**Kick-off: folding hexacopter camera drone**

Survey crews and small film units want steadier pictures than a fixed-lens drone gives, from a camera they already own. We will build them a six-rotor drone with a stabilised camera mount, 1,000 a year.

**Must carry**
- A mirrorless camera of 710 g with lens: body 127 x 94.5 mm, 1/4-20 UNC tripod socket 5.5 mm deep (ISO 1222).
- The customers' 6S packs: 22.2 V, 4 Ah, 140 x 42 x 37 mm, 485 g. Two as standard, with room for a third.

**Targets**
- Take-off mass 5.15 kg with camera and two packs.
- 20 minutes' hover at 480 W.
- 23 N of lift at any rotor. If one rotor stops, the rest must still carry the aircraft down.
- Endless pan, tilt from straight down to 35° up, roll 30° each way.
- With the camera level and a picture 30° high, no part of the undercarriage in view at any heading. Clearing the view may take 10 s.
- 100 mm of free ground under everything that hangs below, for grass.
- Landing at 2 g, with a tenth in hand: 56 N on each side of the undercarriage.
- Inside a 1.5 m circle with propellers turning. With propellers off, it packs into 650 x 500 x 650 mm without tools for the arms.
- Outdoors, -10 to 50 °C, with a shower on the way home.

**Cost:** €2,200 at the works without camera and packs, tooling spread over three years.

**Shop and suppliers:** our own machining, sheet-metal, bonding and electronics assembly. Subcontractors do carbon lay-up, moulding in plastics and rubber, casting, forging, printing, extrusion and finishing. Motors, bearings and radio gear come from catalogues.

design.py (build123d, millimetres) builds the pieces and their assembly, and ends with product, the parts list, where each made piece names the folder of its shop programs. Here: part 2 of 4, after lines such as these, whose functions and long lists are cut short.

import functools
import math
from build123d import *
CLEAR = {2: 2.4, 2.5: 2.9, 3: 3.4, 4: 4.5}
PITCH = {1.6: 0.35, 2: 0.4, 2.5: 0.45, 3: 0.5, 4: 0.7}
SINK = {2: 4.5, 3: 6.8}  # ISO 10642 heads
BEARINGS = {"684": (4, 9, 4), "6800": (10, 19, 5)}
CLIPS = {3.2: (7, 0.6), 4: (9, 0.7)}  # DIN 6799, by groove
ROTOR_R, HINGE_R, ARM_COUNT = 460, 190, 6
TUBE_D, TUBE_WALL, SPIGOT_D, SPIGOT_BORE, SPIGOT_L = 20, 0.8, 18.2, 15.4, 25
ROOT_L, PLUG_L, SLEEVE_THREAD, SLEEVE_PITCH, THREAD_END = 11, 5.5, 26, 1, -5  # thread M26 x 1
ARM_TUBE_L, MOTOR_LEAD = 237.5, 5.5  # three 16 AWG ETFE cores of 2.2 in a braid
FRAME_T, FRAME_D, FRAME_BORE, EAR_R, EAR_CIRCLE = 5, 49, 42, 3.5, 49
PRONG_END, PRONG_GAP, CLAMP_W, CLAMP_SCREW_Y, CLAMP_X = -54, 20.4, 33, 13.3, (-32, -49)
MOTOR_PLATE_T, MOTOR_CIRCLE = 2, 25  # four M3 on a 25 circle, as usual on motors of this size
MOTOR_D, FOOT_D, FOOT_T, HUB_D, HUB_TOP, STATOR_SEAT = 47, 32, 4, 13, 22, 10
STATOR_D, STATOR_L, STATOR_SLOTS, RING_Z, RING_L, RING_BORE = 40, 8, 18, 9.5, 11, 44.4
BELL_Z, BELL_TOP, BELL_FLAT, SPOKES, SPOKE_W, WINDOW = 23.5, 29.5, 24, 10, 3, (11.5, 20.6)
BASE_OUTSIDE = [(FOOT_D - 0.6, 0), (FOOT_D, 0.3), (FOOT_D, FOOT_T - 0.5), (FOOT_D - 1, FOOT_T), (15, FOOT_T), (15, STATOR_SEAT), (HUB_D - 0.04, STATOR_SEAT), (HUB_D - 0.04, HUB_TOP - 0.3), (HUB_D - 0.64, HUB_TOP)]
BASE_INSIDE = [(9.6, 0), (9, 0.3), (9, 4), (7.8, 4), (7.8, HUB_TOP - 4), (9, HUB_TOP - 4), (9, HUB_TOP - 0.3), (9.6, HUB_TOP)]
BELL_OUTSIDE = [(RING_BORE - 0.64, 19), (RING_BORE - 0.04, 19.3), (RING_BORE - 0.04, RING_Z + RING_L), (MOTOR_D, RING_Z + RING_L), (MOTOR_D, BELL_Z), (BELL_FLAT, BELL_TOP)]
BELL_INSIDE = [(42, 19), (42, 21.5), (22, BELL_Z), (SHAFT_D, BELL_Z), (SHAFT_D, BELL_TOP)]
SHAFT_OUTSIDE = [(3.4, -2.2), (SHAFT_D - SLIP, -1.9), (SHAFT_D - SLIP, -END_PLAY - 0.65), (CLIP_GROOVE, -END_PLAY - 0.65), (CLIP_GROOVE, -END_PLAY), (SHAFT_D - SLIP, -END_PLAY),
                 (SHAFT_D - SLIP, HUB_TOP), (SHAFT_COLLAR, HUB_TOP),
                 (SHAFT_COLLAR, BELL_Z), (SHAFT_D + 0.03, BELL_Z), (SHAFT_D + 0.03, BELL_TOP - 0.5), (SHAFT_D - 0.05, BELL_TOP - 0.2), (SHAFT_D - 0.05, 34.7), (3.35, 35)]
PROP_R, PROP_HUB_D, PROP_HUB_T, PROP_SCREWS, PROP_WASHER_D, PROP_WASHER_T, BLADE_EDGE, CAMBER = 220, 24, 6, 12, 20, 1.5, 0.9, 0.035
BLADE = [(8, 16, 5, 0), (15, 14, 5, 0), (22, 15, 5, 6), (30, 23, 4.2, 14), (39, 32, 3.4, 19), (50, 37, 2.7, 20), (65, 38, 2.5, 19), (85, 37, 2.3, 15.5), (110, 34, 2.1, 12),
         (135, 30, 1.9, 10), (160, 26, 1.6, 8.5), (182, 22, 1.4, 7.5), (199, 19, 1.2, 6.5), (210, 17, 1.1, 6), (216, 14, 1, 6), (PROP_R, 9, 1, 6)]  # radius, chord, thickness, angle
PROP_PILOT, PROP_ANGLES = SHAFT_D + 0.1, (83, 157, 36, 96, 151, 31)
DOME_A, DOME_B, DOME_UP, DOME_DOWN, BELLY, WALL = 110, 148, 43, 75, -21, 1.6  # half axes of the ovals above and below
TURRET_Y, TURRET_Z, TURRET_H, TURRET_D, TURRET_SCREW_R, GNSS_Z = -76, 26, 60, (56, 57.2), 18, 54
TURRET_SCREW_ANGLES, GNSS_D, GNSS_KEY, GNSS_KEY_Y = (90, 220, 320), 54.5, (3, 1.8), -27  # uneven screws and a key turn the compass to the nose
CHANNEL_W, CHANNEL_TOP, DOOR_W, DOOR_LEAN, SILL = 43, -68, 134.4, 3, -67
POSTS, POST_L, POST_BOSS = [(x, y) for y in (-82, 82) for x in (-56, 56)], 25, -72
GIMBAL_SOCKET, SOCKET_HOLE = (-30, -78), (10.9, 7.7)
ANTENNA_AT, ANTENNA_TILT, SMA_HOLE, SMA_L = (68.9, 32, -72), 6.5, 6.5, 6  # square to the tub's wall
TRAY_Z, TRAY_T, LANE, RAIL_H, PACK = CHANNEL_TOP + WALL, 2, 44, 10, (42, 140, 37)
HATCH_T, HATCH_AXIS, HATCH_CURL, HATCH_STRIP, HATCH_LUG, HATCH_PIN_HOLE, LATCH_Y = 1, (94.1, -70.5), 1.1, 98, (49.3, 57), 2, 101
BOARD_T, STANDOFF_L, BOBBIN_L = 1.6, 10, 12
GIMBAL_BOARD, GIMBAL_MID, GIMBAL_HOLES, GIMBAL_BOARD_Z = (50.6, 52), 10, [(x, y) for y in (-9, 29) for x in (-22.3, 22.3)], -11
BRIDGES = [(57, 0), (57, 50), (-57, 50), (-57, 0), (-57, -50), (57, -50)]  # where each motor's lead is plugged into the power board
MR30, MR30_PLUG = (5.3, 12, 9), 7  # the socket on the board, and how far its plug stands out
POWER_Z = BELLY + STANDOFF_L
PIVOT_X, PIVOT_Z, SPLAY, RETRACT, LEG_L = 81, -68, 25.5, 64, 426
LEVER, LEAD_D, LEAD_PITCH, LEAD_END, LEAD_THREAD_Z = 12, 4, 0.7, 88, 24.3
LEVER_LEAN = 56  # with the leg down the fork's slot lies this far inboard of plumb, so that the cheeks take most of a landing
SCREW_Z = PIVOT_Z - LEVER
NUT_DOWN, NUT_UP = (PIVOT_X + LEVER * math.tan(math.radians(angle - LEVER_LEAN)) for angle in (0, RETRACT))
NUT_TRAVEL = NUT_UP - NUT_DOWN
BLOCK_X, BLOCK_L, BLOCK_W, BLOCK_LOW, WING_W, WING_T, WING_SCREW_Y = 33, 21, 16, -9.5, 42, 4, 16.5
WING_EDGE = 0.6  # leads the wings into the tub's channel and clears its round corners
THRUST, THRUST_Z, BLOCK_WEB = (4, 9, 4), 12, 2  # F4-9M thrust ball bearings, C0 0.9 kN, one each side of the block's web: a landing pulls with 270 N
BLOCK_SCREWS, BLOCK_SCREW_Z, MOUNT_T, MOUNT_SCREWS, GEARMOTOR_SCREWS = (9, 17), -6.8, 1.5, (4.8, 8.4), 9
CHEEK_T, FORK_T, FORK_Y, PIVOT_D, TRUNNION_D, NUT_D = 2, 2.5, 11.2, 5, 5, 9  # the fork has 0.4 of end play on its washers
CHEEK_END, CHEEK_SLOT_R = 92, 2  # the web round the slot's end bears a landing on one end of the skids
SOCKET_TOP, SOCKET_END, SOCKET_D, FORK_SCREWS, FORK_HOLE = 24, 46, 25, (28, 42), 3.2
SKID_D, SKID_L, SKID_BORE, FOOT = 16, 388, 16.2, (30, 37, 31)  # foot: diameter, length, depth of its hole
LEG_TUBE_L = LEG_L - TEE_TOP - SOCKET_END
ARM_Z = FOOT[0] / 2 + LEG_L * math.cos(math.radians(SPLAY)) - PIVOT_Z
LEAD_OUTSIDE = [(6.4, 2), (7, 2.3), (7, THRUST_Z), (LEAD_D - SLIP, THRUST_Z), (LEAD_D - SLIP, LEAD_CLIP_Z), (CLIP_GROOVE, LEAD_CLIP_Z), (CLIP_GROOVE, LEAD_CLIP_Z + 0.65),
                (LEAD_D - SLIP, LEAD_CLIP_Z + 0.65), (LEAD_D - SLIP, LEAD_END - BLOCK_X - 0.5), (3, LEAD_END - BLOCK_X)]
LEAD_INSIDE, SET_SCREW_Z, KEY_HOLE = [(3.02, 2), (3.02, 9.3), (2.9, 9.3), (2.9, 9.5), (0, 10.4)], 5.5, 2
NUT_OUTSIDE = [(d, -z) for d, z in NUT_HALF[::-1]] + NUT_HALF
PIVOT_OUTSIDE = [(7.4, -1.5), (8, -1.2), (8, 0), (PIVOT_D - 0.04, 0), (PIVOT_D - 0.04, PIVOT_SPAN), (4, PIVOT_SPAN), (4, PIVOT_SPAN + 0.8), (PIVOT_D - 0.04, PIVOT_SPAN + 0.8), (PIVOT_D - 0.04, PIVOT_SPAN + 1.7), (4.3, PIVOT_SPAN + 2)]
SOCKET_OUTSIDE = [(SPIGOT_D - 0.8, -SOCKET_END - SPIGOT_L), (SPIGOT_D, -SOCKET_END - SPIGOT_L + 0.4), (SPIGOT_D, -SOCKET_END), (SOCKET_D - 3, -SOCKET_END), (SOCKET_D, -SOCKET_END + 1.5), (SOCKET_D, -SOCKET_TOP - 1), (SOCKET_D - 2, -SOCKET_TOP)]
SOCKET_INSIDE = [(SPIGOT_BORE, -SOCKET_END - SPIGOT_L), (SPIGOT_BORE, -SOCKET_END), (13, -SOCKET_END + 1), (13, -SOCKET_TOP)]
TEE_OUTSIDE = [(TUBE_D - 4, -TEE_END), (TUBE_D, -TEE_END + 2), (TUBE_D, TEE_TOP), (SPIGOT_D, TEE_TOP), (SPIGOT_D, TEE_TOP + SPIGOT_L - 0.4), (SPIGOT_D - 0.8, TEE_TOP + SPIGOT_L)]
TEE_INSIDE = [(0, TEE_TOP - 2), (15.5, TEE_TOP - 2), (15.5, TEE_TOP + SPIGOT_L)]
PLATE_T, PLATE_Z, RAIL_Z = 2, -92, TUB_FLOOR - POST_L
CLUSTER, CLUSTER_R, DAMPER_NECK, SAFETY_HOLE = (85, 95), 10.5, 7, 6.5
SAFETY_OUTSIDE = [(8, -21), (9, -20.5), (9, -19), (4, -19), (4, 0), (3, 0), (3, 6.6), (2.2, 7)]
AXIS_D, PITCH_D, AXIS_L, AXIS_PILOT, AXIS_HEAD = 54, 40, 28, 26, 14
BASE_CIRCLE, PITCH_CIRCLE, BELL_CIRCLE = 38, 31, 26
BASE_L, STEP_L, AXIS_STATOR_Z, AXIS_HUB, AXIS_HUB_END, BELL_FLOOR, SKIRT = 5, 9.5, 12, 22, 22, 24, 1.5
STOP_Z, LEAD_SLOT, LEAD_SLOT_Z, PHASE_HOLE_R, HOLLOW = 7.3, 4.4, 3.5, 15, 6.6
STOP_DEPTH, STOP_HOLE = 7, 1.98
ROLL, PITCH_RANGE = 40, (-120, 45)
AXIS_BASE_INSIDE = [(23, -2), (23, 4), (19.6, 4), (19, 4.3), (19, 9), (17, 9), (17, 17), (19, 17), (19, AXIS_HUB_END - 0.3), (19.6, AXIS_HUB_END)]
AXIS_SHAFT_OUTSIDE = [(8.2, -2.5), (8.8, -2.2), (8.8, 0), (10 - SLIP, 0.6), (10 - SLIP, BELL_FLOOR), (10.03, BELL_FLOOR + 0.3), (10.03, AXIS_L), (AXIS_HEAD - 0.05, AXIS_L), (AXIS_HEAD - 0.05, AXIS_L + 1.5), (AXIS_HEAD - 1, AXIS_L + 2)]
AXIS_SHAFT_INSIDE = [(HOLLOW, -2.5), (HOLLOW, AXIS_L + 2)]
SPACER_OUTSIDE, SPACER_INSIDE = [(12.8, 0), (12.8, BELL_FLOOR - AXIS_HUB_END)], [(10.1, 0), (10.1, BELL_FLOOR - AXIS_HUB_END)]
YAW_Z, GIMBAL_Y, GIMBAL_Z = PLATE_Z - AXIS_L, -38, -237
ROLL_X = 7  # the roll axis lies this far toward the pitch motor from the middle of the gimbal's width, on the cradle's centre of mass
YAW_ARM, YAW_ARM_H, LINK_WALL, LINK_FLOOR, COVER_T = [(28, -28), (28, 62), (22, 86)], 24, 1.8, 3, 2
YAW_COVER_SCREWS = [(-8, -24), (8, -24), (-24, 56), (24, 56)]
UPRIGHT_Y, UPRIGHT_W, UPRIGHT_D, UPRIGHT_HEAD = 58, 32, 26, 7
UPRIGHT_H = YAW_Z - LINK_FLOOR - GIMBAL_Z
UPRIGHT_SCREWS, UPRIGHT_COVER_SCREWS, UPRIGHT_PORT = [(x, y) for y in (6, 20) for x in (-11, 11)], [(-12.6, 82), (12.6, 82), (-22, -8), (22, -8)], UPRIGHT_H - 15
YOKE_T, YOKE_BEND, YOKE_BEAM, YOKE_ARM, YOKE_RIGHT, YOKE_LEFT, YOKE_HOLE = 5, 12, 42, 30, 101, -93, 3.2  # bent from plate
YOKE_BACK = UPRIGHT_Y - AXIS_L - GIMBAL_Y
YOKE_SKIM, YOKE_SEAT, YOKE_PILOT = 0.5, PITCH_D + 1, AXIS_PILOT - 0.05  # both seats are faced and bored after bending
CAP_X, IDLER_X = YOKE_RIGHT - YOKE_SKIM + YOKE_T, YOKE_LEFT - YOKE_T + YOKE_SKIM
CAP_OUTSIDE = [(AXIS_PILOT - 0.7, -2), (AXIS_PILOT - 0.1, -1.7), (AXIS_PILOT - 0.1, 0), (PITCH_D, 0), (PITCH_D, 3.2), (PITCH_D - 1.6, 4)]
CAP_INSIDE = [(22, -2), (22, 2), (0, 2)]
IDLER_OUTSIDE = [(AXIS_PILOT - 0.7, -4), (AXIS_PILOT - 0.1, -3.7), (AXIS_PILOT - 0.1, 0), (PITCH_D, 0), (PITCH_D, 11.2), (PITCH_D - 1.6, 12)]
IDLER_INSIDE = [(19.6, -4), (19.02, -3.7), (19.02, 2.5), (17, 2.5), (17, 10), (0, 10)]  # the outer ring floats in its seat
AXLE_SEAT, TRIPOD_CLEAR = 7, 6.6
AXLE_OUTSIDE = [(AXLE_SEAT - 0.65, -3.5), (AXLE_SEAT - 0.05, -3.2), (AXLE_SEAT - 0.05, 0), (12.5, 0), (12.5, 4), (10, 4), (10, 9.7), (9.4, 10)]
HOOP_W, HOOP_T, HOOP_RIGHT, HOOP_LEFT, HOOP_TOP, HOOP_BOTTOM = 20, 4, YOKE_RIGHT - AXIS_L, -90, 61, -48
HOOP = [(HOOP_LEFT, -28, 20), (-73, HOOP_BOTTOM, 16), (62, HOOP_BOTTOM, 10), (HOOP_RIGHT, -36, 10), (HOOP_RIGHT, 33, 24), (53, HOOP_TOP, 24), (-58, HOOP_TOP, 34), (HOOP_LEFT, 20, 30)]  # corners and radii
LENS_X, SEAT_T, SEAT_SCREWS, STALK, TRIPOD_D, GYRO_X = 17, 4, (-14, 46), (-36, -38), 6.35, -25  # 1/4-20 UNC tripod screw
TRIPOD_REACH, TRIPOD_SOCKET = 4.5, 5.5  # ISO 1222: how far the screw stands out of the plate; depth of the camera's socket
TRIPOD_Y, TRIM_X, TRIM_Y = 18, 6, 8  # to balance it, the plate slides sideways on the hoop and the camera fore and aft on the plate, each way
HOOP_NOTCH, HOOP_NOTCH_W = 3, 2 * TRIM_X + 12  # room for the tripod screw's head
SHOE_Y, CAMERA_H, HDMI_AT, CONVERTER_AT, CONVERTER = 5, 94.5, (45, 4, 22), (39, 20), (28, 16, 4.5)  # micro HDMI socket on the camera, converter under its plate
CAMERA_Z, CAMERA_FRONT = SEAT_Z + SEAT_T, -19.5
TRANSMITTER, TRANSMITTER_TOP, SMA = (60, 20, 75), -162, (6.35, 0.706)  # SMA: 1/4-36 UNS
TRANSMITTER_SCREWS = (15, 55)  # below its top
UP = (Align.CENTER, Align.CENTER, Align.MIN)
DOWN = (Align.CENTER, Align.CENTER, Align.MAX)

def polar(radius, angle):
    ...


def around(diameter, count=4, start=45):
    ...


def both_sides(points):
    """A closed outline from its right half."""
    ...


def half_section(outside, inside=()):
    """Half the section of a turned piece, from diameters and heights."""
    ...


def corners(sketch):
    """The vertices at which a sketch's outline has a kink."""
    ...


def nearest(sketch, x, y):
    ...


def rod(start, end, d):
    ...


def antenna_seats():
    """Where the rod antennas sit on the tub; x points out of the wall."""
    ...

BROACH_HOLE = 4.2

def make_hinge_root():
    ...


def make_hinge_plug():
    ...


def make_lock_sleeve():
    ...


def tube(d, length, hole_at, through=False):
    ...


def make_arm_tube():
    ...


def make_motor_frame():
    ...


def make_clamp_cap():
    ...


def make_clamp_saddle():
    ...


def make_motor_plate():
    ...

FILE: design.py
def make_motor_base():
    with BuildPart() as base:
        revolve(half_section(BASE_OUTSIDE, BASE_INSIDE), Axis.Z)
        with Locations(*around(MOTOR_CIRCLE)):
            Hole(3 / 2)
    return base.part


def bell_windows():
    with BuildSketch() as windows:
        Circle(WINDOW[1])
        Circle(WINDOW[0], mode=Mode.SUBTRACT)
        with PolarLocations(sum(WINDOW) / 2, SPOKES):
            Rectangle(WINDOW[1], SPOKE_W, mode=Mode.SUBTRACT)
        fillet(windows.vertices(), 1.6)
    return windows.sketch


def prop_screws():
    return [(-PROP_SCREWS / 2, 0), (PROP_SCREWS / 2, 0)]


def make_motor_bell():
    with BuildPart() as bell:
        revolve(half_section(BELL_OUTSIDE, BELL_INSIDE), Axis.Z)
        extrude(bell_windows(), BELL_TOP, dir=(0, 0, 1), mode=Mode.SUBTRACT)
        with Locations(*prop_screws()):
            Hole(3 / 2)
    return bell.part


def make_motor_shaft():
    with BuildPart() as shaft:
        revolve(half_section(SHAFT_OUTSIDE), Axis.Z)
    return shaft.part


def blade_point(station, along, rise, hand):
    """A point of a blade's section: along runs from -1 at the trailing to 1 at the leading edge, rise is over the camber line."""
    radius, chord, _, angle = station
    height = CAMBER * chord * (1 - along ** 2) * min(angle / 6, 1)
    y, z = polar(along * chord / 2, angle)
    return Vector(radius, hand * y, PROP_HUB_T / 2 + z + height + rise)


def blade_section(station, hand):
    upper, lower = ([blade_point(station, a, side * (BLADE_EDGE if a else station[2]) / 2, hand) for a in (-1, 0, 1)] for side in (1, -1))
    return Wire([Edge.make_spline(upper), Edge.make_line(upper[2], lower[2]), Edge.make_spline(lower[::-1]), Edge.make_line(lower[0], upper[0])])


def propeller_blank(hand):
    with BuildPart() as prop:
        revolve(half_section([(PROP_HUB_D - 0.2, 0), (PROP_HUB_D, PROP_HUB_T / 2), (PROP_HUB_D - 0.2, PROP_HUB_T)]).rotate(Axis.Z, 90), Axis.Z)
        with PolarLocations(0, 2):
            add(Solid.make_loft([blade_section(station, hand) for station in BLADE]))
    return prop.part


@functools.cache
def propeller(hand):
    with BuildPart() as prop:
        add(propeller_blank(hand))
        add([rod((x, y, -1), (x, y, PROP_HUB_T + 1), d) for (x, y), d in [((0, 0), PROP_PILOT), *[(at, CLEAR[3]) for at in prop_screws()]]], mode=Mode.SUBTRACT)
    return prop.part


def make_propeller_ccw():
    return propeller(1)


def make_propeller_cw():
    return propeller(-1)


def make_propeller_washer():
    with BuildPart() as washer:
        with BuildSketch():
            Circle(PROP_WASHER_D / 2)
            Circle(2.1, mode=Mode.SUBTRACT)
            with Locations(*prop_screws()):
                Circle(CLEAR[3] / 2, mode=Mode.SUBTRACT)
        extrude(amount=PROP_WASHER_T)
    return washer.part


# ---- Retracts and legs
def make_retract_cheek():
    # One cheek carries both drives, so that the legs' moments cancel
    top, low = CHANNEL_TOP - WING_T, SCREW_Z + BLOCK_LOW - 0.5
    with BuildPart() as cheek:
        with BuildSketch() as outline:
            Polygon(*both_sides([(BLOCK_X - 8, -83), (BLOCK_X, low), (PIVOT_X + 6, low), (CHEEK_END, SCREW_Z - 4), (CHEEK_END, SCREW_Z + 4),
                                 (PIVOT_X + 4, PIVOT_Z + 6), (PIVOT_X - 5, PIVOT_Z + 6), (72, top)]), align=None)
            fillet(outline.vertices(), 3)
            with Locations((PIVOT_X, PIVOT_Z), (-PIVOT_X, PIVOT_Z)):
                Circle(PIVOT_D / 2, mode=Mode.SUBTRACT)
            with Locations(*[(side * (NUT_DOWN + NUT_UP) / 2, SCREW_Z) for side in (1, -1)]):
                RectangleRounded(NUT_TRAVEL + TRUNNION_D, TRUNNION_D + 0.1, CHEEK_SLOT_R, mode=Mode.SUBTRACT)  # each end keeps a flat, so that the nut cannot wedge
            with Locations(*[(side * (BLOCK_X + x), SCREW_Z + BLOCK_SCREW_Z) for side in (1, -1) for x in BLOCK_SCREWS]):
                Circle(CLEAR[2.5] / 2, mode=Mode.SUBTRACT)
        extrude(amount=CHEEK_T)
    return cheek.part


BLOCK_BORES = [(12.6, 0, 2), (THRUST[1], 2, THRUST_Z + THRUST[2]), (5, 0, BLOCK_L), (THRUST[1], THRUST_Z + THRUST[2] + BLOCK_WEB, BLOCK_L)]  # diameter, from, to
BLOCK_SECTION = both_sides([(BLOCK_W / 2, BLOCK_LOW), (BLOCK_W / 2, LEVER - WING_T), (WING_W / 2, LEVER - WING_T), (WING_W / 2, LEVER - WING_EDGE), (WING_W / 2 - WING_EDGE, LEVER)])
MOUNT_THREAD = 5


def make_retract_block():
    with BuildPart() as block:
        with BuildSketch(Plane.YZ):
            Polygon(*BLOCK_SECTION, align=None)
        extrude(amount=BLOCK_L)
        add([rod((a, 0, 0), (b, 0, 0), d) for d, a, b in BLOCK_BORES], mode=Mode.SUBTRACT)
        add([rod((x, -BLOCK_W, BLOCK_SCREW_Z), (x, BLOCK_W, BLOCK_SCREW_Z), 2.5) for x in BLOCK_SCREWS], mode=Mode.SUBTRACT)
        for y in (-MOUNT_SCREWS[0], MOUNT_SCREWS[0]):
            add([rod((0, y, MOUNT_SCREWS[1]), (MOUNT_THREAD + 0.5, y, MOUNT_SCREWS[1]), 2), rod((0, y, MOUNT_SCREWS[1]), (MOUNT_THREAD + 2, y, MOUNT_SCREWS[1]), 1.6)], mode=Mode.SUBTRACT)
        add(rod((SET_SCREW_Z, 0, BLOCK_LOW), (SET_SCREW_Z, 0, 0), KEY_HOLE), mode=Mode.SUBTRACT)  # way for the set screw's key
        with Locations(*[(BLOCK_L / 2, y, LEVER) for y in (-WING_SCREW_Y, WING_SCREW_Y)]):
            Hole(3 / 2)
    return block.part


def make_gearmotor_mount():
    with BuildPart() as mount:
        with BuildSketch():
            with Locations((0, 2)):
                RectangleRounded(BLOCK_W - 0.6, 19, 1.5)
            Circle(2.1, mode=Mode.SUBTRACT)
            with GridLocations(GEARMOTOR_SCREWS, 1, 2, 1):
                Circle(0.9, mode=Mode.SUBTRACT)
            with Locations((-MOUNT_SCREWS[0], MOUNT_SCREWS[1]), MOUNT_SCREWS):
                Circle(CLEAR[2] / 2, mode=Mode.SUBTRACT)
        extrude(amount=MOUNT_T)
    return mount.part


def make_lead_screw():
    with BuildPart() as screw:
        revolve(half_section(LEAD_OUTSIDE, LEAD_INSIDE), Axis.Z)
        add(rod((0, 0, SET_SCREW_Z), (0, 5, SET_SCREW_Z), 2), mode=Mode.SUBTRACT)
    return screw.part


def make_trunnion_nut():
    with BuildPart() as nut:
        revolve(half_section(NUT_OUTSIDE), Axis.Z)
        add(rod((-NUT_D, 0, 0), (NUT_D, 0, 0), LEAD_D), mode=Mode.SUBTRACT)
    return nut.part


def make_pivot_pin():
    with BuildPart() as pivot:
        revolve(half_section(PIVOT_OUTSIDE), Axis.Z)
    return pivot.part


def make_fork_plate():
    heading = 270 - SPLAY - LEVER_LEAN
    near, far = LEVER - 0.4, math.hypot(LEVER, PIVOT_X - NUT_DOWN) + 0.5
    with BuildPart() as fork:
        with BuildSketch() as outline:
            Polygon((-7, 0), (-10, -22), (-10, -SOCKET_END), (10, -SOCKET_END), (10, -22), (7, 0), align=None)
            fillet(outline.vertices().group_by(Axis.Y)[0], 4)
            Circle(7)
            with Locations(Vector(polar(far / 2, heading)) + Vector(polar(1, heading + 90))):
                SlotCenterPoint((0, 0), polar(far / 2, heading), 13)
            fillet(nearest(outline, -8, -9), 3)
            Circle(PIVOT_D / 2, mode=Mode.SUBTRACT)
            with Locations(polar((near + far) / 2, heading)):
                SlotCenterToCenter(far - near, TRUNNION_D + 0.1, rotation=heading, mode=Mode.SUBTRACT)
            with Locations(*[(0, -u) for u in FORK_SCREWS]):
                Circle(FORK_HOLE / 2, mode=Mode.SUBTRACT)
        extrude(amount=FORK_T)
    return fork.part


def make_leg_socket():
    with BuildPart() as socket:
        revolve(half_section(SOCKET_OUTSIDE, SOCKET_INSIDE), Axis.Z)
        Box(2 * SOCKET_D, 2 * FORK_Y, 4 * SOCKET_END, mode=Mode.INTERSECT)
        add([rod((0, -SOCKET_D, -u), (0, SOCKET_D, -u), 3) for u in FORK_SCREWS], mode=Mode.SUBTRACT)
    return socket.part


def make_leg_tube():
    return ring(TUBE_D - 2 * TUBE_WALL, TUBE_D, 0, LEG_TUBE_L)


def make_skid_tee():
    with BuildPart() as tee:
        revolve(half_section(TEE_OUTSIDE, TEE_INSIDE), Axis.Z)
        add([rod((0, -TUBE_D, 0), (0, TUBE_D, 0), SKID_BORE), rod((0, 0, 0), (TUBE_D, 0, 0), 2.5)], mode=Mode.SUBTRACT)
    return tee.part


def make_skid():
    return tube(SKID_D, SKID_L, SKID_L / 2)


def make_foot():
    d, length, depth = FOOT
    with BuildPart() as foot:
        with BuildSketch(Plane.XZ) as section:
            Polygon((SKID_D / 2 - 0.2, 0), (d / 2 - 0.7, 0), (d / 2, length / 2), (d / 2 - 0.7, length), (0, length), (0, depth), (SKID_D / 2 - 0.4, depth), align=None)
            fillet([nearest(section, d / 2, 0), nearest(section, d / 2, length)], 4)
        revolve(axis=Axis.Z)
    return foot.part


# ---- Gimbal suspension
def clusters(rows=(-1, 1)):
    return [(sx * CLUSTER[0], sy * CLUSTER[1]) for sy in rows for sx in (-1, 1)]


def dampers(rows=(-1, 1)):
    return [(x + math.copysign(1, x) * dx, y + dy) for x, y in clusters(rows) for dx, dy in around(2 * CLUSTER_R, 3, 0)]


def make_damper_rail():
    x, y = POSTS[-1]
    with BuildPart() as rail:
        with BuildSketch() as outline:
            Polygon(*both_sides([(x + 4, y - 5.5), (CLUSTER[0] - 5, CLUSTER[1] - 14), (CLUSTER[0] - 5, CLUSTER[1] + 9), (x - 8, y + 5.5)]), align=None)
            with Locations(*clusters([1])):
                Circle(14)
            with Locations(*dampers([1])):
                Circle(8)
            with Locations(*dampers([1])):
                Circle(DAMPER_NECK / 2, mode=Mode.SUBTRACT)
            with Locations(*clusters([1])):
                Circle(SAFETY_HOLE / 2, mode=Mode.SUBTRACT)
            with Locations((x, y), (-x, y)):
                Circle(CLEAR[3] / 2, mode=Mode.SUBTRACT)
        extrude(amount=PLATE_T)
    return rail.part


def make_gimbal_plate():
    quarter = [(31, 24), (62, 68), (CLUSTER[0], CLUSTER[1] - 12), (CLUSTER[0] - 6, CLUSTER[1] + 6), (56, CLUSTER[1] + 1)]
    with BuildPart() as plate:
        with BuildSketch() as outline:
            Polygon(*both_sides([(x, -y) for x, y in quarter[::-1]] + quarter), align=None)
            with Locations(*clusters()):
                Circle(14)
            with Locations(*dampers()):
                Circle(8)
            with BuildSketch(mode=Mode.SUBTRACT) as windows:
                for sx, sy in ((1, 1), (-1, 1), (-1, -1), (1, -1)):
                    Polygon(*[(sx * x, sy * y) for x, y in ((3, 36), (17, 36), (44, 76), (44, 89), (3, 89))][::sx * sy], align=None)
                fillet(windows.vertices(), 4)
            with Locations(*dampers()):
                Circle(DAMPER_NECK / 2, mode=Mode.SUBTRACT)
            with Locations(*clusters()):
                Circle(CLEAR[3] / 2, mode=Mode.SUBTRACT)
            with Locations(*POSTS):
                Circle(6, mode=Mode.SUBTRACT)
            with Locations(*around(BELL_CIRCLE, 4, 0)):
                Circle(CLEAR[3] / 2, mode=Mode.SUBTRACT)
            Circle(AXIS_HEAD / 2 + 0.1, mode=Mode.SUBTRACT)
        extrude(amount=PLATE_T)
    return plate.part


def make_safety_pin():
    with BuildPart() as safety:
        revolve(half_section(SAFETY_OUTSIDE), Axis.Z)
    return safety.part


# ---- Gimbal motors
def axis_base_outside(d):
    step = d - 2 * SKIRT - 0.6
    return [(AXIS_PILOT - 0.7, -2), (AXIS_PILOT - 0.1, -1.7), (AXIS_PILOT - 0.1, 0), (d - 0.6, 0), (d, 0.3), (d, BASE_L), (step, BASE_L), (step, STEP_L), (24.5, STEP_L), (24.5, AXIS_STATOR_Z),
            (AXIS_HUB - 0.04, AXIS_STATOR_Z), (AXIS_HUB - 0.04, AXIS_HUB_END - 0.3), (AXIS_HUB - 0.64, AXIS_HUB_END)]


def axis_base(d, circle, slotted=False):
    with BuildPart() as base:
        revolve(half_section(axis_base_outside(d), AXIS_BASE_INSIDE), Axis.Z)
        if slotted:  # way for leads that come from the side
            with Locations((8, 0, -2)):
                Box(d, LEAD_SLOT, LEAD_SLOT_Z + 2, align=(Align.MIN, Align.CENTER, Align.MIN), mode=Mode.SUBTRACT)
        with Locations(*around(circle), (PHASE_HOLE_R, 0)):
            Hole(3 / 2)
        add(rod((0, d / 2 - STOP_DEPTH, STOP_Z), (0, d, STOP_Z), STOP_HOLE), mode=Mode.SUBTRACT)  # seat of the stop pin
    return base.part


def make_axis_base():
    return axis_base(AXIS_D, BASE_CIRCLE)


def make_pitch_base():
    return axis_base(PITCH_D, PITCH_CIRCLE, True)


def axis_bell_profile(d):
    return [(d, BASE_L + 0.4), (d, AXIS_L - 0.8), (d - 1.6, AXIS_L)], [(d - 2 * SKIRT, BASE_L + 0.4), (d - 2 * SKIRT, BELL_FLOOR), (10, BELL_FLOOR), (10, AXIS_L - 0.5), (10.6, AXIS_L)]


def stop_notch(d, low, high):
    """The notch in a bell's skirt in which the stop pin swings from low to high degrees."""
    with BuildSketch() as notch:
        with BuildLine(mode=Mode.PRIVATE) as path:
            CenterArc((0, 0), (d - SKIRT) / 2, 90 + low, high - low)
        SlotArc(path.line.edge(), NOTCH_W)
    return notch.sketch


NOTCH_W, NOTCH_END = 3, STOP_Z + 1.4
ROLL_NOTCH, PITCH_NOTCH = (-ROLL, ROLL), (-PITCH_RANGE[1], -PITCH_RANGE[0])


def axis_bell(d, notch):
    with BuildPart() as bell:
        revolve(half_section(*axis_bell_profile(d)), Axis.Z)
        extrude(stop_notch(d, *notch), NOTCH_END, dir=(0, 0, 1), mode=Mode.SUBTRACT)
        with Locations(*around(BELL_CIRCLE, 4, 0)):
            Hole(3 / 2)
    return bell.part


def make_axis_bell():
    return axis_bell(AXIS_D, ROLL_NOTCH)


def make_pitch_bell():
    return axis_bell(PITCH_D, PITCH_NOTCH)


def make_axis_shaft():
    with BuildPart() as shaft:
        revolve(half_section(AXIS_SHAFT_OUTSIDE, AXIS_SHAFT_INSIDE), Axis.Z)
    return shaft.part

def make_axis_spacer():
    with BuildPart() as spacer:
        revolve(half_section(SPACER_OUTSIDE, SPACER_INSIDE), Axis.Z)
    return spacer.part


# ---- Gimbal links
COVER_THREAD, POCKET_R, PORT_D = 5, 2.7, 12


def blind_thread(start, way, d, depth):
    """A blind tapped hole: the thread, and the core hole beyond it."""
    start, way = Vector(start), Vector(way)
    return [rod(start, start + way * (depth + 0.5), d), rod(start, start + way * (depth + 2), d - PITCH[d])]


def yaw_arm_outline(inset=0.0):
    with BuildSketch() as outline:
        Polygon(*both_sides(YAW_ARM), align=None)
        for (x, y), radius in zip(YAW_ARM, (14, 30, 5)):
            fillet([nearest(outline, x, y), nearest(outline, -x, y)], radius)
        if inset:
            offset(amount=-inset)
    return outline.sketch


def pocket(outline, bosses, radius):
    """A pocket's outline round bosses that stand against its wall."""
    with BuildSketch() as room:
        add(outline)
        with Locations(*bosses):
            Circle(radius, mode=Mode.SUBTRACT)
        offset(amount=-POCKET_R)
        offset(amount=POCKET_R)
    return room.sketch


def pilot_opening():
    """The seat of a motor's pilot, with a notch for its phase leads."""
    with BuildSketch() as opening:
        Circle(AXIS_PILOT / 2)
        SlotCenterPoint((0, 10), (0, PHASE_HOLE_R), LEAD_SLOT)
    return opening.sketch


def upright_screws():
    return [(x, UPRIGHT_Y + y) for x, y in UPRIGHT_SCREWS]


def make_yaw_arm():
    with BuildPart() as arm:
        extrude(yaw_arm_outline(), YAW_ARM_H, dir=(0, 0, -1))
        for bosses, floor in ((YAW_COVER_SCREWS, GIMBAL_BOARD_Z), (YAW_COVER_SCREWS + GIMBAL_HOLES, -LINK_FLOOR)):  # the board lies on four ledges
            extrude(Pos(0, 0, floor) * pocket(yaw_arm_outline(LINK_WALL), bosses, 3), YAW_ARM_H, dir=(0, 0, -1), mode=Mode.SUBTRACT)
        extrude(pilot_opening(), LINK_FLOOR, dir=(0, 0, -1), mode=Mode.SUBTRACT)
        with Locations(*around(BASE_CIRCLE), *upright_screws()):
            Hole(CLEAR[3] / 2)
        for x, y in YAW_COVER_SCREWS:
            add(blind_thread((x, y, -YAW_ARM_H), (0, 0, 1), 2, COVER_THREAD), mode=Mode.SUBTRACT)
        for x, y in GIMBAL_HOLES:
            add(blind_thread((x, y, GIMBAL_BOARD_Z), (0, 0, 1), 2, COVER_THREAD), mode=Mode.SUBTRACT)
    return arm.part


def make_yaw_cover():
    with BuildPart() as cover:
        with BuildSketch():
            add(yaw_arm_outline())
            with Locations((0, UPRIGHT_Y - 0.3)):
                Rectangle(UPRIGHT_W + 0.6, 2 * UPRIGHT_D, align=(Align.CENTER, Align.MIN), mode=Mode.SUBTRACT)
        extrude(amount=COVER_T)
        with Locations(Plane.XY.rotated((0, 180, 0))), Locations(*YAW_COVER_SCREWS):
            CounterSinkHole(CLEAR[2] / 2, SINK[2] / 2, counter_sink_angle=90)
    return cover.part


def upright_outline(top, inset=0.0):
    with BuildSketch() as outline:
        Circle(AXIS_D / 2 - inset)
        Rectangle(UPRIGHT_W - 2 * inset, top, align=(Align.CENTER, Align.MIN))
        fillet([v for v in corners(outline) if v.Y < AXIS_D], 10 + inset)
    return outline.sketch


def make_upright():
    with BuildPart() as upright:
        extrude(upright_outline(UPRIGHT_H), UPRIGHT_D, dir=(0, 0, 1))
        extrude(Pos(0, 0, LINK_FLOOR) * pocket(upright_outline(UPRIGHT_H - UPRIGHT_HEAD, LINK_WALL), UPRIGHT_COVER_SCREWS, 3), UPRIGHT_D, dir=(0, 0, 1), mode=Mode.SUBTRACT)
        extrude(pilot_opening(), LINK_FLOOR, dir=(0, 0, 1), mode=Mode.SUBTRACT)
        with Locations((0, UPRIGHT_PORT)):
            Hole(PORT_D / 2)
        with Locations(*around(BASE_CIRCLE)):
            Hole(CLEAR[3] / 2)
        add([rod((x, UPRIGHT_H, z), (x, UPRIGHT_H - UPRIGHT_HEAD - 1, z), 3) for x, z in UPRIGHT_SCREWS], mode=Mode.SUBTRACT)
        for x, y in UPRIGHT_COVER_SCREWS:
            add(blind_thread((x, y, UPRIGHT_D), (0, 0, -1), 2, COVER_THREAD), mode=Mode.SUBTRACT)
    return upright.part


def make_upright_cover():
    with BuildPart() as cover:
        with BuildSketch():
            add(upright_outline(UPRIGHT_H + LINK_FLOOR - YAW_ARM_H - 0.3))
            with Locations((0, UPRIGHT_H - 29)):  # way for the transmitter's lead
                Circle(2.5, mode=Mode.SUBTRACT)
            with Locations(*[(0, TRANSMITTER_TOP - GIMBAL_Z - below) for below in TRANSMITTER_SCREWS]):
                Circle(CLEAR[3] / 2, mode=Mode.SUBTRACT)
        extrude(amount=COVER_T)
        with Locations(*[(x, y, COVER_T) for x, y in UPRIGHT_COVER_SCREWS]):
            CounterSinkHole(CLEAR[2] / 2, SINK[2] / 2, counter_sink_angle=90)
    return cover.part


YOKE_FLATS = (YOKE_LEFT + YOKE_BEND, YOKE_RIGHT - YOKE_SKIM - YOKE_BEND, YOKE_BACK - YOKE_T - YOKE_BEND)  # where the bends begin: left, right, along the arms


def yoke_beam():
    left, right, _ = YOKE_FLATS
    top = [(left, YOKE_ARM / 2), (left + 6, YOKE_ARM / 2), (left + 26, YOKE_BEAM / 2), (right - 26, YOKE_BEAM / 2), (right - 6, YOKE_ARM / 2), (right, YOKE_ARM / 2)]
    with BuildSketch() as beam:
        Polygon(*[(x, -z) for x, z in top], *top[::-1], align=None)
        with Locations((ROLL_X, 0)):
            Circle(AXIS_D / 2)
            Circle(AXIS_HEAD / 2 + 0.1, mode=Mode.SUBTRACT)
    return beam.sketch


def yoke_arm(bore=YOKE_PILOT):
    with BuildSketch() as arm:
        Rectangle(YOKE_FLATS[2], YOKE_ARM, align=(Align.MIN, Align.CENTER))
        Circle(PITCH_D / 2)
        Circle(bore / 2, mode=Mode.SUBTRACT)
    return arm.sketch


def yoke_screws():
    return [(ROLL_X + x, z) for x, z in around(BELL_CIRCLE, 4, 0)]


def make_yoke():
    left, right, reach = YOKE_FLATS
    with BuildPart() as yoke:
        extrude(Plane.XZ.offset(-YOKE_BACK) * yoke_beam(), YOKE_T, dir=(0, -1, 0))
        for x, centre, side in ((YOKE_RIGHT - YOKE_SKIM, right, 1), (YOKE_LEFT, left, -1)):
            extrude(Plane.YZ.offset(x) * yoke_arm(), YOKE_T, dir=(side, 0, 0))
            with BuildSketch(Plane.XZ.offset(-reach)):
                with Locations((x + side * YOKE_T / 2, 0)):
                    Rectangle(YOKE_T, YOKE_ARM)
            revolve(axis=Axis((centre, reach, 0), (0, 0, side)), revolution_arc=90)
        add([rod((x, 0, 0), (x - 2, 0, 0), YOKE_SEAT) for x in (YOKE_RIGHT, IDLER_X)], mode=Mode.SUBTRACT)
        with Locations(Plane.XZ.offset(YOKE_T - YOKE_BACK)), Locations(*yoke_screws()):
            CounterSinkHole(CLEAR[3] / 2, SINK[3] / 2, YOKE_T, 90)
        add([rod((YOKE_RIGHT, y, z), (YOKE_RIGHT + YOKE_T, y, z), YOKE_HOLE) for y, z in around(PITCH_CIRCLE)], mode=Mode.SUBTRACT)
        add([rod((YOKE_LEFT, y, z), (YOKE_LEFT - YOKE_T, y, z), 3) for y, z in around(PITCH_CIRCLE)], mode=Mode.SUBTRACT)
    return yoke.part


def screwed_lid(outside, inside):
    with BuildPart() as lid:
        revolve(half_section(outside, inside), Axis.Z)
        with Locations(*[(x, y, outside[-1][1]) for x, y in around(PITCH_CIRCLE)]):
            CounterSinkHole(CLEAR[3] / 2, SINK[3] / 2, counter_sink_angle=90)
    return lid.part


def make_pitch_cap():
    return screwed_lid(CAP_OUTSIDE, CAP_INSIDE)


def make_idler_housing():
    return screwed_lid(IDLER_OUTSIDE, IDLER_INSIDE)


def make_idler_axle():
    with BuildPart() as axle:
        revolve(half_section(AXLE_OUTSIDE), Axis.Z)
        Hole(4 / 2)
    return axle.part


def make_hoop():
    with BuildPart() as hoop:
        with BuildSketch(Plane.XZ) as band:
            Polygon(*[(x, z) for x, z, _ in HOOP], align=None)
            for x, z, radius in HOOP:
                fillet(nearest(band, x, z), radius)
            offset(amount=-HOOP_T, mode=Mode.SUBTRACT)
        extrude(amount=HOOP_W / 2, both=True)
        add([rod((HOOP_RIGHT - 10, 0, 0), (HOOP_RIGHT, 0, 0), AXIS_HEAD), rod((HOOP_LEFT, 0, 0), (HOOP_LEFT + 10, 0, 0), AXLE_SEAT)], mode=Mode.SUBTRACT)
        add([rod((HOOP_RIGHT - 10, 0, z), (HOOP_RIGHT, 0, z), CLEAR[3]) for z in (-BELL_CIRCLE / 2, BELL_CIRCLE / 2)], mode=Mode.SUBTRACT)
        with BuildSketch(Plane.XY.offset(HOOP_BOTTOM)):
            with Locations(*[(x, 0) for x in SEAT_SCREWS]):
                SlotCenterToCenter(2 * TRIM_X, CLEAR[3])
            with Locations((LENS_X, HOOP_NOTCH)):
                Rectangle(HOOP_NOTCH_W, HOOP_W, align=(Align.CENTER, Align.MIN))
        extrude(amount=HOOP_T, mode=Mode.SUBTRACT)
        add(rod((LENS_X, SHOE_Y, 0), (LENS_X, SHOE_Y, HOOP_TOP), 4), mode=Mode.SUBTRACT)
    return hoop.part


def make_camera_plate():
    with BuildPart() as plate:
        with BuildSketch() as outline:
            Polygon((-24, 33), (-24, -6), (STALK[0] - 5, STALK[1] + 6), (STALK[0] - 5, STALK[1] - 5), (STALK[0] + 7, STALK[1] - 5), (-6, -10), (54, -10), (54, 33), align=None)
            fillet(outline.vertices(), 4)
            with Locations((LENS_X, TRIPOD_Y)):
                SlotCenterToCenter(2 * TRIM_Y, TRIPOD_CLEAR, rotation=90, mode=Mode.SUBTRACT)
            with Locations(*[(x, 0) for x in SEAT_SCREWS]):
                Circle(3 / 2, mode=Mode.SUBTRACT)
            with Locations(STALK):
                Circle(5 / 2, mode=Mode.SUBTRACT)
        extrude(amount=SEAT_T)
    return plate.part


# ---- Bought parts
HEADS = {"cap": {1.6: (3, 1.6), 2: (3.8, 2), 2.5: (4.5, 2.5), 3: (5.5, 3)}, "button": {2.5: (4.7, 1.4), 3: (5.7, 1.65), 4: (7.6, 2.2), TRIPOD_D: (11.1, 3.3)},
         "sunk": {2: (4.48, 1.24), 3: (6.72, 1.86)}, "wafer": {2.5: (4.4, 0.8), 3: (6, 0.8)}, "tapping": {2.2: (4.2, 1.8)}, "knurled": {3: (12, 5), 4: (14, 4)}, "set": {2: (2, 0)}}


def turned(outside, inside=()):
    with BuildPart() as piece:
        revolve(half_section(outside, inside), Axis.Z)
    return piece.part


def ring(bore, d, low, high):
    return turned([(d, low), (d, high)], [(bore, low), (bore, high)])


@functools.cache
def screw(kind, d, length):
    across, high = HEADS[kind][d]
    head = {"sunk": [(d, -high), (across, 0)], "set": [(d, 0)], "button": [(d, 0), (across, 0), (across, 0.2 * high), (0.55 * across, high)],
            "wafer": [(d, 0), (across, 0), (across - 1.2, high)], "tapping": [(d, 0), (across, 0), (across, 0.55 * high), (0.66 * across, high)]}.get(kind, [(d, 0), (across, 0), (across, high)])
    tip = [(0.4, -length), (d, -length + 0.8 * d)] if kind == "tapping" else [(d, -length)]
    with BuildPart() as bolt:
        revolve(half_section(tip + head), Axis.Z)
        if kind != "knurled":
            with BuildSketch(Plane.XY.offset(head[-1][1])):
                RegularPolygon(min(0.25 * across, 0.42 * d), 6)
            extrude(amount=-0.4 * d, mode=Mode.SUBTRACT)
    return bolt.part


@functools.cache
def inner_ring(number):
    bore, d, width = BEARINGS[number]
    return ring(bore, bore + 0.32 * (d - bore), 0, width)


@functools.cache
def outer_ring(number):
    bore, d, width = BEARINGS[number]
    race, shield = d - 0.32 * (d - bore), bore + 0.34 * (d - bore)
    return turned([(d, 0), (d, width)], [(race, 0), (race, 0.3), (shield, 0.3), (shield, width - 0.3), (race, width - 0.3), (race, width)])


def thrust_housing_washer():
    """With the cage and balls, which face the shaft's washer."""
    bore, d, height = THRUST
    return turned([(d, 0), (d, 1.2), (d - 0.6, 1.2), (d - 0.6, height - 1.2)], [(bore + 0.2, 0), (bore + 0.2, height - 1.2)])


def thrust_shaft_washer():
    bore, d, height = THRUST
    return ring(bore, d - 0.2, height - 1.2, height)


@functools.cache
def dowel(d, length):
    return turned([(0.8 * d, 0), (d, 0.1 * d), (d, length - 0.1 * d), (0.8 * d, length)])


@functools.cache
def clip(groove):
    d, thickness = CLIPS[groove]
    with BuildPart() as e_clip:
        with BuildSketch():
            Circle(d / 2)
            Circle(groove / 2, mode=Mode.SUBTRACT)
            Rectangle(d, 0.85 * groove, align=(Align.MIN, Align.CENTER), mode=Mode.SUBTRACT)
        extrude(amount=thickness)
    return e_clip.part


@functools.cache
def stator(bore, yoke, d, length, overhang):
    """A wound stator: yoke, coils and the ring of pole shoes."""
    with BuildPart() as wound:
        add([ring(bore, yoke, 0, length), ring(d - 2.4, d, 0, length)])
        with BuildSketch(Plane.YZ.offset(yoke / 2 - 0.3)) as coil:
            with Locations((0, length / 2)):
                SlotOverall(length + 2 * overhang, 0.15 * yoke, rotation=90)
        one = extrude(amount=(d - yoke) / 2 - 0.6, mode=Mode.PRIVATE)
        with PolarLocations(0, STATOR_SLOTS):
            add(one)
    return wound.part


def make_magnet_ring():
    return turned([(MOTOR_D, 0), (MOTOR_D, RING_L)], [(STATOR_D + 0.6, 0), (STATOR_D + 0.6, 9), (RING_BORE, 9), (RING_BORE, RING_L)])


def axis_stator(d):
    return stator(AXIS_HUB, 25.6, d - 8, AXIS_HUB_END - AXIS_STATOR_Z, 1.5)


@functools.cache
def axis_magnets(d):
    return ring(d - 7.4, d - 2 * SKIRT - 0.04, AXIS_STATOR_Z - 0.5, BELL_FLOOR)


def make_encoder_head():
    with BuildPart() as head:
        add(ring(13.6, 22.95, -2, -0.4))
        Box(12, LEAD_SLOT, 5, align=(Align.MIN, Align.CENTER, Align.MAX), mode=Mode.SUBTRACT)
    return head.part


@functools.cache
def hex_nut(d, across, height):
    with BuildPart() as nut:
        with BuildSketch():
            RegularPolygon(across / 2, 6, major_radius=False)
            Circle(d / 2, mode=Mode.SUBTRACT)
        extrude(amount=height)
    return nut.part


def broached(height):
    """A nut or standoff for laminate. Its knurl, 4.7 across, cuts its own way into the hole."""
    return turned([(BROACH_HOLE + 0.08, -1.5), (BROACH_HOLE + 0.08, 0), (5.6, 0), (5.6, height)], [(3, -1.5), (3, height)])


def make_gearmotor():
    with BuildPart() as motor:
        Box(12, 10, 9, align=DOWN)
        with BuildSketch(Plane.XY.offset(-9)):
            Circle(6)
            Rectangle(12, 10, mode=Mode.INTERSECT)
        extrude(amount=-15)
        Cylinder(2, 0.7, align=UP)
        add([rod((0, 0, 1), (0, 0, -3), 3.06), *[rod((x, 0, 0), (x, 0, -3), 1.6) for x in (-GEARMOTOR_SCREWS / 2, GEARMOTOR_SCREWS / 2)]], mode=Mode.SUBTRACT)
    return motor.part


def make_gearmotor_shaft():
    with BuildPart() as shaft:
        add(rod((0, 0, -2.9), (0, 0, 10), 3))
        with Locations((0, 1, 2)):
            Box(3, 1, 8, align=(Align.CENTER, Align.MIN, Align.MIN), mode=Mode.SUBTRACT)
    return shaft.part


def make_damper():
    gap, neck = PLATE_Z - RAIL_Z - PLATE_T, DAMPER_NECK / 2
    with BuildPart() as damper:
        with BuildSketch(Plane.XZ):
            with BuildLine():
                Polyline((5, 0), (neck, 0), (neck, -PLATE_T), (4.4, -PLATE_T), (3.8, -PLATE_T - 1.4), (2, -PLATE_T - 1.4), (2, 1))
                ThreePointArc((2, 1), (5.4, gap / 2), (2, gap - 1))
                Polyline((2, gap - 1), (2, gap + PLATE_T + 1.4), (3.8, gap + PLATE_T + 1.4), (4.4, gap + PLATE_T), (neck, gap + PLATE_T), (neck, gap), (5, gap))
                ThreePointArc((5, gap), (7, gap / 2), (5, 0))
            make_face()
        revolve(axis=Axis.Z)
    return damper.part


def block(width, length, height, radius):
    with BuildPart() as box:
        with BuildSketch():
            RectangleRounded(width, length, radius)
        extrude(amount=height)
    return box.part


def make_pack():
    with BuildPart() as pack:
        Box(*PACK, align=UP)
        fillet(pack.edges().filter_by(Axis.Y), 3)
    return pack.part


def make_pull_tab():
    with BuildPart() as tab:  # a finger loop of webbing, its two ends stuck to the pack
        with BuildSketch(Plane.YZ):
            with Locations((9.5, 0)):
                SlotOverall(18, 16)
                SlotOverall(16.8, 14.8, mode=Mode.SUBTRACT)
            Rectangle(0.8, 18, align=(Align.MIN, Align.CENTER))
        extrude(amount=5, both=True)
    return tab.part


def make_satellite_receiver():
    with BuildPart() as module:
        revolve(half_section([(GNSS_D, 0), (GNSS_D, 7), (44, 9)]), Axis.Z)
        with Locations((0, GNSS_KEY_Y, 0)):
            Box(GNSS_KEY[0] + 0.3, GNSS_KEY[1] + 0.6, 9, align=UP, mode=Mode.SUBTRACT)
    return module.part


def keyed_block(width, length, low, high):
    """The section of an MR30: one end is round, so that it goes in one way only."""
    with BuildPart() as body:
        with BuildSketch(Plane.XY.offset(low)) as section:
            Rectangle(width, length)
            fillet(section.vertices().group_by(Axis.Y)[-1], 0.45 * width)
        extrude(amount=high - low)
    return body.part


def make_bridge_socket():
    width, length, height = MR30
    with BuildPart() as socket:
        add(keyed_block(width, length, 0, height))
        add(keyed_block(width - 1.4, length - 1.4, height - 6, height), mode=Mode.SUBTRACT)
    return socket.part


def make_bridge_plug():
    width, length, height = MR30
    with BuildPart() as plug:
        add([keyed_block(width - 1.34, length - 1.34, height - 5.8, height), keyed_block(width, length, height, height + MR30_PLUG)])
    return plug.part


def make_socket_cap():
    with BuildPart() as cap:
        add([block(13.6, 6.2, 5, 1.6), Pos(0, 0, -3) * block(15.6, 8.2, 3, 2)])
    return cap.part


def make_hdmi_plug():
    with BuildPart() as plug:  # micro HDMI, angled, for a flat lead
        Box(5, 2.8, 6.4, align=(Align.MAX, Align.CENTER, Align.CENTER))
        Box(4, 8, 12, align=(Align.MIN, Align.CENTER, Align.CENTER))
    return plug.part


def make_battery_socket():
    with BuildPart() as socket:  # XT60
        add(block(15.6, 8.2, 14, 2))
        add(block(13.4, 6, 7, 1.5), mode=Mode.SUBTRACT)
    return socket.part


def make_battery_plug():
    with BuildPart() as plug:
        add([block(13.46, 6.06, 7, 1.53), Pos(0, 0, -9) * block(15.6, 8.2, 9, 2)])
    return plug.part


CONNECTOR, CONNECTOR_MOUTH, CONNECTOR_TOP, CONNECTOR_END = (6.9, 7.4), -6.4, 10.5, -14.3  # from the panel's outer face


def make_gimbal_socket():
    (width, length), ear = CONNECTOR, SOCKET_HOLE[0] / 2 - 0.1
    with BuildPart() as socket:
        with Locations((0, 0, CONNECTOR_MOUTH)):
            Box(width, length, CONNECTOR_TOP - CONNECTOR_MOUTH, align=UP)
        Box(SOCKET_HOLE[0] + 2, 4, 1.2, align=DOWN)
        with BuildSketch(Plane.XZ):  # ears that snap behind the panel
            Polygon((width / 2, 8), (ear - 0.8, 3), (ear - 0.8, 0.3), (ear, 0.3), (ear, WALL), (ear + 0.6, WALL), (width / 2 + 0.8, 9), (width / 2, 9), align=None)
            mirror(about=Plane.YZ)
        extrude(amount=2, both=True)
        with BuildSketch(Plane.YZ):  # ramp for the plug's latch
            Polygon((length / 2, -5.6), (length / 2 + 0.7, -3.6), (length / 2, -3.6), align=None)
        extrude(amount=1, both=True)
        with Locations((0, 0, CONNECTOR_MOUTH)):
            Box(width - 1, length - 1, 6.2, align=UP, mode=Mode.SUBTRACT)
    return socket.part


def make_gimbal_plug():
    width, length = CONNECTOR
    with BuildPart() as plug:
        with Locations((0, 0, CONNECTOR_MOUTH)):
            Box(width, length, CONNECTOR_MOUTH - CONNECTOR_END, align=DOWN)
            Box(width - 1.1, length - 1.1, 6, align=UP)
        with BuildSketch(Plane.YZ), Locations((length / 2, 0)):  # latch
            Polygon((0, -12), (1.6, -12), (1.6, -2), (0.8, -2), (0.1, -3.5), (0.8, -3.5), (0.8, -10.5), (0, -10.5), align=None)
        extrude(amount=1.5, both=True)
    return plug.part


def make_rocker_switch():
    with BuildPart() as switch:
        Box(19, 12.7, 11, align=DOWN)
        Box(7.8, 4.8, 17.1, align=DOWN)
        Box(21, 15, 2, align=UP)
        with BuildSketch(Plane.XZ):
            Polygon((-8.3, 2), (8.3, 2), (8.3, 5.1), (-8.3, 3), align=None)
        extrude(amount=5, both=True)
    return switch.part


def make_bobbin():
    with BuildPart() as bobbin:
        Cylinder(3.5, BOBBIN_L, align=UP)
        add([rod((0, 0, 0), (0, 0, 5.2), 3), rod((0, 0, BOBBIN_L), (0, 0, BOBBIN_L - 5.2), 3)], mode=Mode.SUBTRACT)
    return bobbin.part


def make_rod_antenna():
    knee, tip = Vector(34, 0, 0), Vector(73, 0, -75)
    with BuildPart() as antenna:
        add([rod((-SMA_L, 0, 0), (1, 0, 0), SMA[0]), rod((0, 0, 0), (12, 0, 0), 9), rod((11, 0, 0), knee, 6.5), rod(knee, tip, 5.5)])
        with Locations(knee):
            Sphere(3.7)
    return antenna.part


def make_transmitter():
    width, depth, height = TRANSMITTER
    with BuildPart() as box:
        Box(width, depth, height, align=(Align.CENTER, Align.MIN, Align.MAX))
        chamfer(box.edges().filter_by(Axis.Y), 2)
        with Locations(*[(x, depth, -height / 2) for x in range(-21, 22, 7)]):  # cooling grooves
            Box(3, 4, height - 16, mode=Mode.SUBTRACT)
        add(rod((width / 2 - 6, depth / 2, 8 - height), (width, depth / 2, 8 - height), SMA[0]), mode=Mode.SUBTRACT)
        add([rod((0, 0, -below), (0, 5.5, -below), 3) for below in TRANSMITTER_SCREWS], mode=Mode.SUBTRACT)
    return box.part


def make_mushroom_antenna():
    reach, drop = 31, 66
    with BuildPart() as antenna:
        with BuildLine(Plane.XZ) as stalk:
            FilletPolyline((0, 0), (reach, 0), (reach, -drop - 1), radius=14)
        with BuildSketch(Plane.YZ):
            Circle(2)
        sweep(path=stalk.line)
        add([rod((-6, 0, 0), (1, 0, 0), 6.35), rod((0, 0, 0), (10, 0, 0), 9)])
        with Locations((reach, 0, -drop)):
            add(turned([(22, -20), (29, -17), (33, -5), (32, -2), (8, 0)]))
    return antenna.part


def make_camera():
    # Mirrorless body, 127 x 94.5, round its 1/4-20 tripod socket
    front, back, left, right, shoulder, top = CAMERA_FRONT, CAMERA_FRONT + 38, -82, HDMI_AT[0], 69, CAMERA_H
    with BuildPart() as camera:
        with BuildSketch() as plan:
            Polygon((left, back), (left, front - 18), (left + 29, front - 18), (left + 33, front), (right, front), (right, back), align=None)
            fillet(plan.vertices().group_by(Axis.Y)[0], 9)
            fillet(corners(plan), 5)
        extrude(amount=shoulder)
        chamfer(camera.faces().sort_by(Axis.Z)[-1].edges(), 2.5)
        add(Solid.make_loft([Pos(0, front + y, z) * Wire.make_rect(w, d) for y, z, w, d in ((18, shoulder - 4, 50, 39), (19.5, top - 2, 27, 33))], True))  # finder
        with Locations((0, front + 18, top - 2)):
            Box(20, 30, 2, align=UP)
        with Locations((0, back, shoulder + 9)):
            Box(32, 7, 20)
        with Locations((-6, back, 30)):
            Box(78, 3, 50)
        add([rod((x, front + y, shoulder - 1), (x, front + y, shoulder + h), d) for x, y, d, h in ((-37, 22, 19, 7), (-68, 25, 16, 5), (-67, -7, 11, 3))])  # dials and release
        add(rod((0, front + 1, LENS_Z), (0, front - 4, LENS_Z), 61))
        add([rod((0, 0, 0), (0, 0, TRIPOD_SOCKET), TRIPOD_D), rod((0, front - 4, LENS_Z), (0, front + 1, LENS_Z), 46), rod((0, front - 1, LENS_Z), (0, front + 1, LENS_Z), 49)], mode=Mode.SUBTRACT)
        with Locations(HDMI_AT):
            Box(5.5, 2.76, 6.36, align=(Align.MAX, Align.CENTER, Align.CENTER), mode=Mode.SUBTRACT)
    return camera.part


LENS_Z, LENS_L = 37, 60


def make_lens():
    return turned([(49, -5), (49, -3), (46, -3), (46, 0), (61, 0), (61, 8), (65, 10), (65, 22), (63, 22), (63, 25), (67, 26), (67, 38), (65, 38), (65, 42), (73, 44), (73, LENS_L)],
                  [(0, 48), (20, 47), (26, 45.5), (26, 48), (44, 50), (44, 52), (68, 52), (70, LENS_L)])


def make_shutter_stalk():
    return turned([(5, 0), (5, SEAT_T), (8, SEAT_T), (8, SEAT_T + 2), (4.5, SEAT_T + 2), (4.5, 47), (3, 49)])


# ---- Where everything stands
def on_body(x=0.0, y=0.0, z=0.0):
    return Pos(x, y, ARM_Z + z)


FLIP, TO_X, FROM_X, TO_Y, FROM_Y = Rot(180, 0, 0), Rot(0, 90, 0), Rot(0, -90, 0), Rot(-90, 0, 0), Rot(90, 0, 0)  # where a piece's z points
BODY = on_body()
ARMS = [BODY * Rot(0, 0, 360 / ARM_COUNT * k) for k in range(ARM_COUNT)]
HINGES = [arm * Pos(HINGE_R, 0, 0) * TO_X for arm in ARMS]
TUBE_ENDS = [hinge * Pos(0, 0, PLUG_L + ARM_TUBE_L) for hinge in HINGES]
PODS = [arm * Pos(ROTOR_R, 0, 0) for arm in ARMS]
CLAMPS = [Pos(x, 0, 0) * Rot(0, 0, 180 * i) for i, x in enumerate(CLAMP_X)]  # slits to opposite sides, so that both prongs are held
MOTORS = [pod * Pos(0, 0, -FRAME_T / 2) for pod in PODS]
ROTORS = [motor * Rot(0, 0, angle - 360 / ARM_COUNT * k) for k, (motor, angle) in enumerate(zip(MOTORS, PROP_ANGLES))]
SIDES = [BODY, BODY * Rot(0, 0, 180)]
BLOCKS = [side * Pos(BLOCK_X, 0, SCREW_Z) for side in SIDES]
DRIVES = [place * TO_X * Rot(0, 0, 90) for place in BLOCKS]  # z along the lead screw, y up
THRUSTS = [drive * Pos(0, 0, THRUST_Z + THRUST[2] + z) * turn for drive in DRIVES for z, turn in ((0, FLIP), (BLOCK_WEB, Rot(0, 0, 0)))]  # z away from the block's web
PIVOTS = [side * Pos(PIVOT_X, 0, PIVOT_Z) for side in SIDES]
LEGS = [pivot * Rot(0, -SPLAY, 0) for pivot in PIVOTS]
SKIDS = [leg * Pos(0, 0, -LEG_L) for leg in LEGS]
TURRET = on_body(0, TURRET_Y, TURRET_Z)
PLUGS = [on_body(x, y, POWER_Z + BOARD_T) * Rot(0, 0, 180 * (x < 0)) for x, y in BRIDGES]
HATCH = on_body(0, *HATCH_AXIS)
YAW = on_body(z=YAW_Z)
UPRIGHT = on_body(0, UPRIGHT_Y, GIMBAL_Z) * Rot(0, 0, 180) * FROM_Y
GIMBAL = on_body(-ROLL_X, GIMBAL_Y, GIMBAL_Z)
AXES = [YAW * Rot(0, 0, 90), on_body(0, UPRIGHT_Y, GIMBAL_Z) * FROM_Y * Rot(0, 0, 90), GIMBAL * Pos(YOKE_RIGHT, 0, 0) * FROM_X * Rot(0, 0, 90)]
IDLER = GIMBAL * Pos(IDLER_X, 0, 0) * FROM_X
AXLE = GIMBAL * Pos(HOOP_LEFT, 0, 0) * FROM_X
CAMERA = GIMBAL * Pos(LENS_X, TRIPOD_Y, CAMERA_Z)
TRANSMITTER_AT = on_body(0, UPRIGHT_Y + UPRIGHT_D + COVER_T, TRANSMITTER_TOP)
ANTENNAS = [BODY * seat for seat in antenna_seats()]

if __name__ == "__main__":
    hinge_root, hinge_plug, lock_sleeve, arm_tube = make_hinge_root(), make_hinge_plug(), make_lock_sleeve(), make_arm_tube()
    motor_frame, motor_plate, clamp_cap, clamp_saddle = make_motor_frame(), make_motor_plate(), make_clamp_cap(), make_clamp_saddle()
    motor_base, motor_bell, motor_shaft, magnet_ring, propeller_washer = make_motor_base(), make_motor_bell(), make_motor_shaft(), make_magnet_ring(), make_propeller_washer()
    cheek, retract_block, gearmotor_mount, gearmotor, gearmotor_shaft = make_retract_cheek(), make_retract_block(), make_gearmotor_mount(), make_gearmotor(), make_gearmotor_shaft()
